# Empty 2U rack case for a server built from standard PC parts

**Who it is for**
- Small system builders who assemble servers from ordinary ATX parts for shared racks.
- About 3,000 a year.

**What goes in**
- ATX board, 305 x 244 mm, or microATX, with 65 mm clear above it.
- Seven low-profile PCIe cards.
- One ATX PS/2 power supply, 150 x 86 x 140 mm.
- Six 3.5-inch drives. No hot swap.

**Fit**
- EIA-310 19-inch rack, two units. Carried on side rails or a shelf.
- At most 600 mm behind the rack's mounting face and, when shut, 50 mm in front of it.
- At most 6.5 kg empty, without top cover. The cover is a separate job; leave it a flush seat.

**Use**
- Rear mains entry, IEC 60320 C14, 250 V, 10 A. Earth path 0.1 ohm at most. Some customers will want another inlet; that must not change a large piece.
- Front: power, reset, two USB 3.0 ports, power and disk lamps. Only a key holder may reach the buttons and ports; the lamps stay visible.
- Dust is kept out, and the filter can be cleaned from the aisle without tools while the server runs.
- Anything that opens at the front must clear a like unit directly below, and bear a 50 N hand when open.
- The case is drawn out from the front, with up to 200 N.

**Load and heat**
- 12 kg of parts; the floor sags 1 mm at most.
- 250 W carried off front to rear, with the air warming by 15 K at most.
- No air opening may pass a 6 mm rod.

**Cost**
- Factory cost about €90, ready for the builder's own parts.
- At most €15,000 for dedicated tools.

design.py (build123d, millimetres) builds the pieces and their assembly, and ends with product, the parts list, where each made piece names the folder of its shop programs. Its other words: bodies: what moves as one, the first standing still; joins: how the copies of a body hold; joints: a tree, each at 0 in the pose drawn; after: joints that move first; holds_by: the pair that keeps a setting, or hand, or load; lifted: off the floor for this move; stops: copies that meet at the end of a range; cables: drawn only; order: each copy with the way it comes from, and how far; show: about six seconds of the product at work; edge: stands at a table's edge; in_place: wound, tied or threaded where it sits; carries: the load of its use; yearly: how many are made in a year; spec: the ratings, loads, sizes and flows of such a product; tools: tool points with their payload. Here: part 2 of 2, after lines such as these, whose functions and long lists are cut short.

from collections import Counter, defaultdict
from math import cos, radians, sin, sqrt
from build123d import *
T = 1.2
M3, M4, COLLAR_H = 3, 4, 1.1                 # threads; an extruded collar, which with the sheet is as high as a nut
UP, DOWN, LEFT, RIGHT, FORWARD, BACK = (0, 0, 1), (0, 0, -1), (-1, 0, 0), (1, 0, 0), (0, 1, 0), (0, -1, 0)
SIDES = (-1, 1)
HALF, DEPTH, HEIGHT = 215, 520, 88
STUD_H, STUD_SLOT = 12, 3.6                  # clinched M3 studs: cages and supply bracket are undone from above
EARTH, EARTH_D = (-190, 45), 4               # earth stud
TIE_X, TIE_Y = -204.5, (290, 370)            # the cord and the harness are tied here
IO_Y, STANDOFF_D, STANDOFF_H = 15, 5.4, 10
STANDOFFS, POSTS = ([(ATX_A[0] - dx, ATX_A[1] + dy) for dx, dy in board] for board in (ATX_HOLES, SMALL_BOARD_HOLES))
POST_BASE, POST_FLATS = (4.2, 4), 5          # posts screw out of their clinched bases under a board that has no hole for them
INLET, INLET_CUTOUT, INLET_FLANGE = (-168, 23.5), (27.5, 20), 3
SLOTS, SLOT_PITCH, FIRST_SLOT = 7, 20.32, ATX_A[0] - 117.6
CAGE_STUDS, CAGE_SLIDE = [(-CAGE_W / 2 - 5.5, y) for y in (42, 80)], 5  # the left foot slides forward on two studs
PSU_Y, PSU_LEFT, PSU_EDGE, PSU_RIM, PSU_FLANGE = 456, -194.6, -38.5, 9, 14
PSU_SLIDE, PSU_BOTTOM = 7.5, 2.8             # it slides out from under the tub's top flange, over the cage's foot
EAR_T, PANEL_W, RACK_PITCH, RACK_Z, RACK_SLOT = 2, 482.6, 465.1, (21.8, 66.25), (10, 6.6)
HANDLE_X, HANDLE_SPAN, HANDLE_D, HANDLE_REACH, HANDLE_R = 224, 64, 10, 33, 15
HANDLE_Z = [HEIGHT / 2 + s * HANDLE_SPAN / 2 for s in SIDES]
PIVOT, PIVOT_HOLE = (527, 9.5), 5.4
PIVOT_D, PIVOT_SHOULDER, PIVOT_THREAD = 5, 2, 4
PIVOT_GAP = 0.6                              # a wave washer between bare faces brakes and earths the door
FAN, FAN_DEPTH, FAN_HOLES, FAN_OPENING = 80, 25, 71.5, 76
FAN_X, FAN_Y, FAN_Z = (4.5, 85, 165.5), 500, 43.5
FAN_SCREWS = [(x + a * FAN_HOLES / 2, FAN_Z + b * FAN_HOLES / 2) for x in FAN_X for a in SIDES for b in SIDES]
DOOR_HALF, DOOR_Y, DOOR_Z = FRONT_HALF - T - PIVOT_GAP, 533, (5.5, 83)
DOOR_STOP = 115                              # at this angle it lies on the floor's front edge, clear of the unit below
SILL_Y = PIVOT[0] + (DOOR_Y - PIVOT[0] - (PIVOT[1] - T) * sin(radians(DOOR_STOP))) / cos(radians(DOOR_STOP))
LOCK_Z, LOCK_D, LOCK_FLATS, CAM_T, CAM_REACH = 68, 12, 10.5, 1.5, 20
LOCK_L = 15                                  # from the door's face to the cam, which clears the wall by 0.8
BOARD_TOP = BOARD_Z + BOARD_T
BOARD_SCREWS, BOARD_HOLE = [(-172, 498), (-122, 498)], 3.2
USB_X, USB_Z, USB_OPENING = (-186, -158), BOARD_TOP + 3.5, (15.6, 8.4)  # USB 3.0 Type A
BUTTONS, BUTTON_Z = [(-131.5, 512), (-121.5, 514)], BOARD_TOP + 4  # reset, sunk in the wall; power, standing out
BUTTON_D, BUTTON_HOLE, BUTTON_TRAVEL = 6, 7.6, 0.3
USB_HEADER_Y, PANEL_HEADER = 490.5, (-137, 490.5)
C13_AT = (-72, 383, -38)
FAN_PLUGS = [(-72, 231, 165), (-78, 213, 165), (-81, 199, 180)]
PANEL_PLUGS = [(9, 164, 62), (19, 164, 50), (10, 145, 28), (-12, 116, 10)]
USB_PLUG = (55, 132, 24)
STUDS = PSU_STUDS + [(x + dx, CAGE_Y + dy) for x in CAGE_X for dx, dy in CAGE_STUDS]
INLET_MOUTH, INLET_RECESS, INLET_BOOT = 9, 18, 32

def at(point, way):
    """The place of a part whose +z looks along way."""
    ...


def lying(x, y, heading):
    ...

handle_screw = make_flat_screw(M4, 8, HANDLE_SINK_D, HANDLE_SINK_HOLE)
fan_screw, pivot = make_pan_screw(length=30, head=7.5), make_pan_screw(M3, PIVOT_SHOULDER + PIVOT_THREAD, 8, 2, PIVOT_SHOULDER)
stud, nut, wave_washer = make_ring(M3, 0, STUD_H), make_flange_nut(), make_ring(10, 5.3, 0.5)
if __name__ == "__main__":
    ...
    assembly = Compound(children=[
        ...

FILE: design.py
        *[at((s * HANDLE_X, DEPTH - EAR_T, z), BACK) * handle_screw for s in SIDES for z in HANDLE_Z],  # Handle screw
        *[at((s * (DOOR_HALF + PIVOT_SHOULDER), *PIVOT), (s, 0, 0)) * pivot for s in SIDES],  # Pivot screw
        *[at((s * (DOOR_HALF + PIVOT_GAP), *PIVOT), (-s, 0, 0)) * wave_washer for s in SIDES],  # Pivot washer
    ])

def copies(name, first, last=None):
    return [f"{name}-{i}" for i in (range(first, last + 1) if last else range(1, first + 1))]


def put(names, way, travel=20):
    return {"put": [names] if isinstance(names, str) else names, "from": way, "travel": travel}


def made(name, finish="zinc steel", material="galvanised steel DX51D"):
    return {name: {"folder": name.lower().replace(" ", "_"), "material": material, "finish": finish}}


def bought(name, material, finish, **more):
    return {"bought": name, "material": material, "finish": finish, **more}


def thread(d, pitch, start, end, male=True):
    return [{"male": male, "d": d, "pitch": pitch, "from": [0, 0, start], "to": [0, 0, end]}]


def lead(d, points, finish="black rubber", aside=0):
    """A lead through these points, smooth from each to the next; aside makes it one wire of a twin lead."""
    p = [Vector(q) for q in points]
    ways = [(p[min(i + 1, len(p) - 1)] - p[max(i - 1, 0)]).normalized() for i in range(len(p))]
    return {"d": d, "finish": finish, "through": [["chassis", tuple(q + w.cross(Vector(UP)).normalized() * aside), tuple(w)] for q, w in zip(p, ways)]}


def into(plug, *points):
    """Points in a loose plug's own coordinates."""
    return [tuple((lying(*plug) * Pos(p)).position) for p in points]


def tied(dx, z, ys):
    """Points of a lead in the bundle along the left wall."""
    return [(TIE_X + dx, y, z) for y in ys]


FAN_LEAD_RUNS = [[(76, 270), (62, 238), (15, 223), (-30, 224)], [(77, 260), (60, 222), (15, 210), (-40, 211)], [(80, 258), (61, 212), (10, 202), (-36, 196)]]
PANEL_LEAD_RUNS = [[(-90, 142), (-8, 152)], [(-90, 132), (-16, 141)], [(-90, 126), (-20, 132)], [(-90, 120), (-40, 114)]]
# A loop of slack, so that the panel leads reach the motherboard's far corner: x, y and the step from lead to lead
PANEL_LEAD_SLACK = [(-190, 120, 0, -4), (-178, 150, 4, 0), (-178, 190, 4, 0), (-156, 220, 0, -4), (-134, 190, -4, 0), (-134, 160, -4, 0)]
# The USB leads loop from their headers down to the cable way, and bend no tighter than four diameters
USB_LEAD_LOOPS = [[(-181, 492, 25), (-166, 498, 43), (-165, 496, 62), (-178, 490, 75), (-196, 485, 73), (-207, 485, 58), (-205, 490, 31), (-204, 480, 14)],
                  [(-160, 489, 41), (-171, 488, 54), (-187, 486, 56), (-200, 483, 47), (-206, 478, 28), (-207, 468, 16)]]

LEADS = [
    # Mains extension, three cores of 0.75 mm2, and its earth bond. The supply bracket is set over it; its end is stowed back through
    # the bracket's window, and is drawn forward again to a supply's inlet
    lead(6.5, [(INLET[0], T + INLET_BOOT, INLET[1]), (INLET[0], 50, INLET[1]), (-165, 90, 7), (-150, 120, 4.6), (-128, 165, 4.6), (-135, 200, 4.6), (-185, 235, 4.6),
               *tied(2.2, 7.2, (268, *TIE_Y, 435, PSU_Y + 2)), (-196, 471, 6), (-184, 479, 6), (-169, 480, 7), (-135, 469, 12.5), (-113, PSU_Y, 14.5),
               *into(C13_AT, (-48, 27, 10), (-36, 27, 10))]),
    lead(2.5, [(INLET[0] + 8, T + INLET_BOOT, INLET[1] - 5), (-154, 44, 14), (-155, 51, 9), (-162, 54, 5), *into((*EARTH, 20), (20, 0, 2.6), (16, 0, 2.6))], "green rubber"),
    # Fan leads, between the cages; the motherboard's fan headers give the 12 V
    *[lead(1.4, [(x + 30, FAN_Y - FAN_DEPTH, 13), (x + 29, 471, 11), (0.6 * x + 48, 469, 8), *[(82 + 3 * i, y, 7.5) for y in (461, 445, 350)], *[(*p, 2.3) for p in run],
                 *into(plug, (-8, 0, 2.5), (0, 0, 2.5))], aside=0.7 * s) for i, (x, run, plug) in enumerate(zip(FAN_X, FAN_LEAD_RUNS, FAN_PLUGS)) for s in SIDES],
    # Disk lamp, power lamp, reset and power leads; then one lead for each USB port
    *[lead(1.2, [(PANEL_HEADER[0] - 6 + 4 * i, PANEL_HEADER[1], BOARD_TOP + 6), (PANEL_HEADER[0] - 8 + 4 * i, 486 - 2 * i, 26), (-188, 474 - 2 * i, 17 + 1.5 * i),
                 *tied(1 + 2.8 * (i % 2), 11.3 + 1.5 * (i // 2), (PSU_Y, 440, *TIE_Y[::-1], 150)),
                 *[(x + dx * i, y + dy * i, 13) for x, y, dx, dy in PANEL_LEAD_SLACK], (-110, 136 - 6 * i, 3.5),
                 *[(*p, 2.2) for p in run], *into(plug, (-6, 0, 1.25), (0, 0, 1.25))], aside=0.6 * s)
      for i, (run, plug) in enumerate(zip(PANEL_LEAD_RUNS, PANEL_PLUGS)) for s in SIDES],
    *[lead(4.5, [(x, USB_HEADER_Y, BOARD_TOP + 6), *USB_LEAD_LOOPS[i], *tied(-3.3, 6.2 + 4.7 * i, (PSU_Y, 440, *TIE_Y[::-1], 130)),
                 (-195, 88 - 5 * i, 12 + 5 * i), (-165, 80 - 5 * i, 21), (-125, 96 - 5 * i, 5), (-100, 102 - 5 * i, 3.7), (0, 106 - 5 * i, 3.7),
                 *into(USB_PLUG, (-14, 2.3 - 4.6 * i, 4), (0, 2.3 - 4.6 * i, 4))]) for i, x in enumerate(USB_X)],
]

STEEL, FLAT_HEAD = "cold-heading steel C10C", "undercut flat head screw M3x6"
ZINC_SCREW = bought(FLAT_HEAD, STEEL, "zinc steel", threads=thread(M3, 0.5, -1, -6))
BLACK_SCREW = {**ZINC_SCREW, "finish": "blackened steel"}
FAN_UNIT, LOCK_UNIT = "fan 80 x 25 PWM 12 V 2 W 2600 rpm 35 CFM 35 Pa", "cam lock M12 x 15, quarter turn, with key"
SWITCH_UNIT, INLET_UNIT = "tactile switch, right-angle, with cap, 12 V 50 mA", "IEC C14 inlet 250 V 10 A with insulating boot"
USB_UNIT = "USB 3.0 19-pin header plug"
CLINCHED = copies("Standoff", len(STANDOFFS + BOARD_SCREWS)) + copies("Post base", len(POSTS)) + copies("Floor stud", len(STUDS)) + ["Earth stud-1"]

product = {
    "name": "2U rackmount ATX server chassis",
    "yearly": 3000,
    "pieces": {
        **made("Tub"), **made("Rear wall"), **made("Inlet plate"), **made("Slot frame"), **made("Slot cover"),
        **made("Drive cage"), **made("Supply bracket"), **made("Fan bracket"), **made("Left ear"), **made("Right ear"),
        **made("Front wall", "black paint"), **made("Door", "black paint"), **made("Handle", "black paint", "mild steel S235"),
        **made("Filter", "grey foam", "foam"),  # open-cell, 20 pores an inch: the air passes through it; drawn solid
        **made("Control board", "green", "FR4"),
        "Switch": bought(SWITCH_UNIT, "PA6-GF30", "black plastic", grams=0.5),
        "Button": bought(SWITCH_UNIT, "ABS", "grey plastic", grams=0.2),
        "Fan frame": bought(FAN_UNIT, "PBT-GF30", "black plastic", grams=50),
        "Fan rotor": bought(FAN_UNIT, "PBT-GF30", "black plastic", grams=30),
        "Lock body": bought(LOCK_UNIT, "zinc", "chrome", threads=thread(LOCK_D, 1, 0, 0.1 - LOCK_L)),
        "Lock plug": bought(LOCK_UNIT, "zinc", "chrome", threads=thread(M3, 0.5, -LOCK_L - CAM_T + 0.1, 6 - LOCK_L, False)),
        "Key": bought(LOCK_UNIT, "nickel silver", "chrome"),
        "Lock cam": bought("lock cam 20 x 1.5, square drive", "steel DC01", "zinc steel"),
        "Lock nut": bought("lock nut M12x1, 15 across flats", "steel DC01", "zinc steel", threads=thread(LOCK_D, 1, 0, 3, False)),
        "Cam screw": bought("washer head screw M3x6, locking patch", STEEL, "zinc steel", threads=thread(M3, 0.5, 0, -6)),
        "Mains inlet": bought(INLET_UNIT, "PA6-GF30 V0", "black plastic", grams=18),  # wired once it is screwed in, then its boot is pushed on
        "Inlet pin": bought(INLET_UNIT, "brass C260", "nickel"),
        "Inlet earth pin": bought(INLET_UNIT, "brass C260", "nickel"),
        "Mains socket": bought("IEC C13 angled cord socket 250 V 10 A", "PVC", "black plastic", grams=30),
        "Earth stud": {"bought": "STUD M4x10"},
        "Toothed washer": bought("toothed lock washer DIN 6798 A 4.3", "spring steel", "zinc steel"),
        "Earth lug": bought("ring lug M4 for 1 mm2", "copper", "tin"),
        "Earth nut": {"bought": "ISO4032 M4"},
        "Fan plug": bought("4-pin fan plug", "PA6", "black plastic"),
        "Panel plug": bought("2-pin header plug 2.54", "PA6", "black plastic"),
        "USB plug": bought(USB_UNIT, "PVC", "black plastic"),
        "USB plug insulator": bought(USB_UNIT, "PBT-GF30", "#2a9be0 plastic"),
        "Edge grommet": bought("grommet strip for 1.2 mm sheet", "rubber EPDM", "black rubber"),
        "Cable tie": bought("cable tie 100 x 2.5", "PA6", "black plastic", flexible=True),
        "Standoff": bought("self-clinching standoff M3x10, barrel 5.4", "free-cutting steel 11SMnPb30", "zinc steel", threads=thread(M3, 0.5, STANDOFF_H, 0, False)),
        "Post base": {"bought": "STANDOFF M3x4"}, "Floor stud": {"bought": "STUD M3x12"},
        "Foot nut": bought("serrated flange nut DIN 6923 M3", STEEL, "zinc steel", threads=thread(M3, 0.5, 0, 3.7, False)),
        "Post": bought("hex standoff M3x6, male and female", "brass C360", "nickel", threads=thread(M3, 0.5, 0, -POST_BASE[1]) + thread(M3, 0.5, 6, 1, False)),
        "Floor screw": ZINC_SCREW, "Side screw": ZINC_SCREW, "Rear screw": ZINC_SCREW,
        "Inlet screw": BLACK_SCREW, "Ear screw": BLACK_SCREW, "Bracket screw": BLACK_SCREW,
        "Cover screw": {"bought": "ISO7045 M3x6"}, "Board screw": {"bought": "ISO7045 M3x6"},
        "Fan screw": bought("collar head screw DIN 967 M3x30, locking patch", STEEL, "blackened steel", threads=thread(M3, 0.5, 0, -30)),
        "Handle screw": bought("undercut flat head screw M4x8", STEEL, "blackened steel", threads=thread(M4, 0.7, -1.4, -8)),
        "Pivot screw": bought("shoulder screw M3, shoulder 5 x 2, locking patch", STEEL, "blackened steel", threads=thread(M3, 0.5, -PIVOT_SHOULDER, -PIVOT_SHOULDER - PIVOT_THREAD)),
        "Pivot washer": {"bought": "DIN137 M5"},
    },
    "bodies": {
        "chassis": ["Tub-1"],
        "door": ["Door-1", "Filter-1", "Lock body-1", "Lock nut-1", *copies("Pivot screw", 2), *copies("Pivot washer", 2)],
        "lock": ["Lock plug-1", "Key-1", "Lock cam-1", "Cam screw-1"],
        "reset button": ["Button-1"], "power button": ["Button-2"],
        **{f"fan {i}": [f"Fan rotor-{i}"] for i in (1, 2, 3)},
    },
    "joins": [*[[name, "Tub-1", "press"] for name in CLINCHED],
              *[[name, "Control board-1", "solder"] for name in copies("Switch", 2)],
              *[[name, "Tub-1", "tie"] for name in copies("Cable tie", len(TIE_Y))],
              ["Edge grommet-1", "Supply bracket-1", "clamp"],  # its lips grip the sheet
              ["Mains socket-1", "Tub-1", "rests"]],  # it and the small plugs lie loose on their leads until a supply and a board are fitted
    "joints": [
        {"name": "door", "type": "hinge", "on": "chassis", "moves": "door", "at": [0, *PIVOT], "axis": LEFT, "range": [0, DOOR_STOP], "after": {"lock": 90},
         "holds_by": ["Pivot washer-1", "Front wall-1"], "lifted": True},  # the case is bolted in a rack, off the floor, when the door is open
        {"name": "lock", "type": "hinge", "on": "door", "moves": "lock", "at": [0, DOOR_Y, LOCK_Z], "axis": BACK, "range": [0, 90],
         "holds_by": ["Lock plug-1", "Lock body-1"]},  # by the tumblers and stops inside the lock
        *[{"name": name, "type": "slide", "on": "chassis", "moves": f"{name} button", "at": [*p, BUTTON_Z], "axis": BACK, "range": [0, BUTTON_TRAVEL]}
          for name, p in zip(("reset", "power"), BUTTONS)],
        *[{"name": f"fan {i}", "type": "hinge", "on": "chassis", "moves": f"fan {i}", "at": [x, FAN_Y, FAN_Z], "axis": FORWARD} for i, x in enumerate(FAN_X, 1)],
    ],
    "stops": [{"joint": "door", "at": 0, "between": ["Door-1", "Front wall-1"]}, {"joint": "door", "at": DOOR_STOP, "between": ["Door-1", "Tub-1"]}],
    "cables": LEADS,
    "edge": [0, 1, SILL_Y],  # on a bench the door opens over the edge
    "order": [
        put("Tub-1", UP),
        put(CLINCHED, DOWN), put(copies("Post", len(POSTS)), UP),
        {"group": "rear", "steps": [
            put("Rear wall-1", UP),
            put("Inlet plate-1", FORWARD, 30), put(copies("Rear screw", 4), BACK),
            put("Slot frame-1", FORWARD, 30), put(copies("Rear screw", 5, 6), BACK),
            put(copies("Slot cover", SLOTS), UP, 90), put(copies("Cover screw", SLOTS), UP),
            put(["Mains inlet-1", *copies("Inlet pin", 2), "Inlet earth pin-1"], BACK, 45), put(copies("Inlet screw", 2), BACK)]},
        put("@rear", BACK, 45),
        put(copies("Side screw", 2), LEFT), put(copies("Side screw", 3, 4), RIGHT), put(copies("Floor screw", 4), DOWN),
        put("Toothed washer-1", UP, 100), put("Earth lug-1", UP, 100), put("Earth nut-1", UP, 100),
        {"group": "controls", "steps": [put("Control board-1", UP), put(["Switch-1", "Button-1"], UP), put(["Switch-2", "Button-2"], UP)]},
        put("@controls", UP, 100), put(copies("Board screw", 2), UP, 100),
        {"group": "supply", "steps": [put("Supply bracket-1", UP), put("Edge grommet-1", LEFT)]},
        {"put": ["@supply"], "path": [[PSU_SLIDE, 0, 0], [0, 0, 100]]}, put("Side screw-5", LEFT), put(copies("Foot nut", 2), UP, 100),
        *[step for i, ear in enumerate(("Left ear", "Right ear"), 1) for step in (
            {"group": ear, "steps": [put(f"{ear}-1", UP), put(f"Handle-{i}", FORWARD), put(copies("Handle screw", 2 * i - 1, 2 * i), BACK, 40)]},
            put(f"@{ear}", FORWARD, 50))],
        {"group": "door", "steps": [put("Door-1", UP), put(["Lock body-1", "Lock plug-1", "Key-1"], FORWARD, 30), put("Lock nut-1", BACK), put("Filter-1", BACK)]},
        {"group": "front", "steps": [
            put("Front wall-1", UP), put("Fan bracket-1", BACK, 50), put(copies("Bracket screw", 4), FORWARD),
            put("@door", FORWARD, 30), put(copies("Pivot washer", 2), FORWARD), put("Pivot screw-1", LEFT), put("Pivot screw-2", RIGHT),
            put("Lock cam-1", BACK, 50), put("Cam screw-1", BACK, 50),
            *[put([f"Fan frame-{i}", f"Fan rotor-{i}"], BACK, 30) for i in (1, 2, 3)], put(copies("Fan screw", len(FAN_SCREWS)), BACK, 40)]},
        put("@front", FORWARD, 100),
        put(copies("Ear screw", 2), LEFT), put(copies("Ear screw", 3, 4), RIGHT), put(copies("Floor screw", 5, 8), DOWN),
        {"put": ["Drive cage-1"], "path": [[0, -CAGE_SLIDE, 0], [0, 0, 100]]},
        {"put": ["Drive cage-2"], "path": [[0, -CAGE_SLIDE, 0], [0, 0, STUD_H], [-7, 0, 0], [0, 0, 100]]},
        put(copies("Foot nut", 3, 6), UP, 100),
        put(["Mains socket-1", *copies("Fan plug", 3), *copies("Panel plug", 4)], UP, 100), put(["USB plug-1", "USB plug insulator-1"], UP, 100),
        {"put": copies("Cable tie", len(TIE_Y)), "in_place": "tied"},
    ],
    # The lamps and fans run from a supply and a motherboard, which the builder adds
    "show": [{"move": {"lock": 90}, "seconds": 0.8}, {"move": {"door": DOOR_STOP}, "seconds": 1.4},
             {"move": {"power": BUTTON_TRAVEL}, "seconds": 0.3}, {"move": {"power": 0}, "light": True, "seconds": 0.3},
             {"move": {f"fan {i}": 1440 for i in (1, 2, 3)}, "light": True, "seconds": 2, "steady": True},
             {"move": {"door": 0}, "seconds": 1}, {"move": {"lock": 0}, "seconds": 0.6}],
    "carries": [{"on": ["Tub-1"], "newtons": 120}],  # board, supply and six drives, with rails or a shelf under the case
    "spec": {
        "mates": [["Left ear-1", "rack 19 2U"], ["Mains inlet-1", "C14"], ["Mains socket-1", "C13"], ["Drive cage-1", "drive 3.5 bay"],
                  ["Fan bracket-1", "fan 80 seat"], ["Fan frame-1", "fan 80"], ["Slot cover-1", "PCIe bracket"]],
        "swap": {"pull": FORWARD, "grip": "Handle-1", "tools": True},
        # With six drives the fans send 11 l/s out of the rear (19 K); with a supply's own fan drawing 6 l/s, 13.5 l/s pass through
        "air": {"in": FORWARD, "watts": 250, "rise": 15},
        "size": [PANEL_W, None, HEIGHT], "volts": 230, "grams": 5700,  # empty and without the lid
    },
}
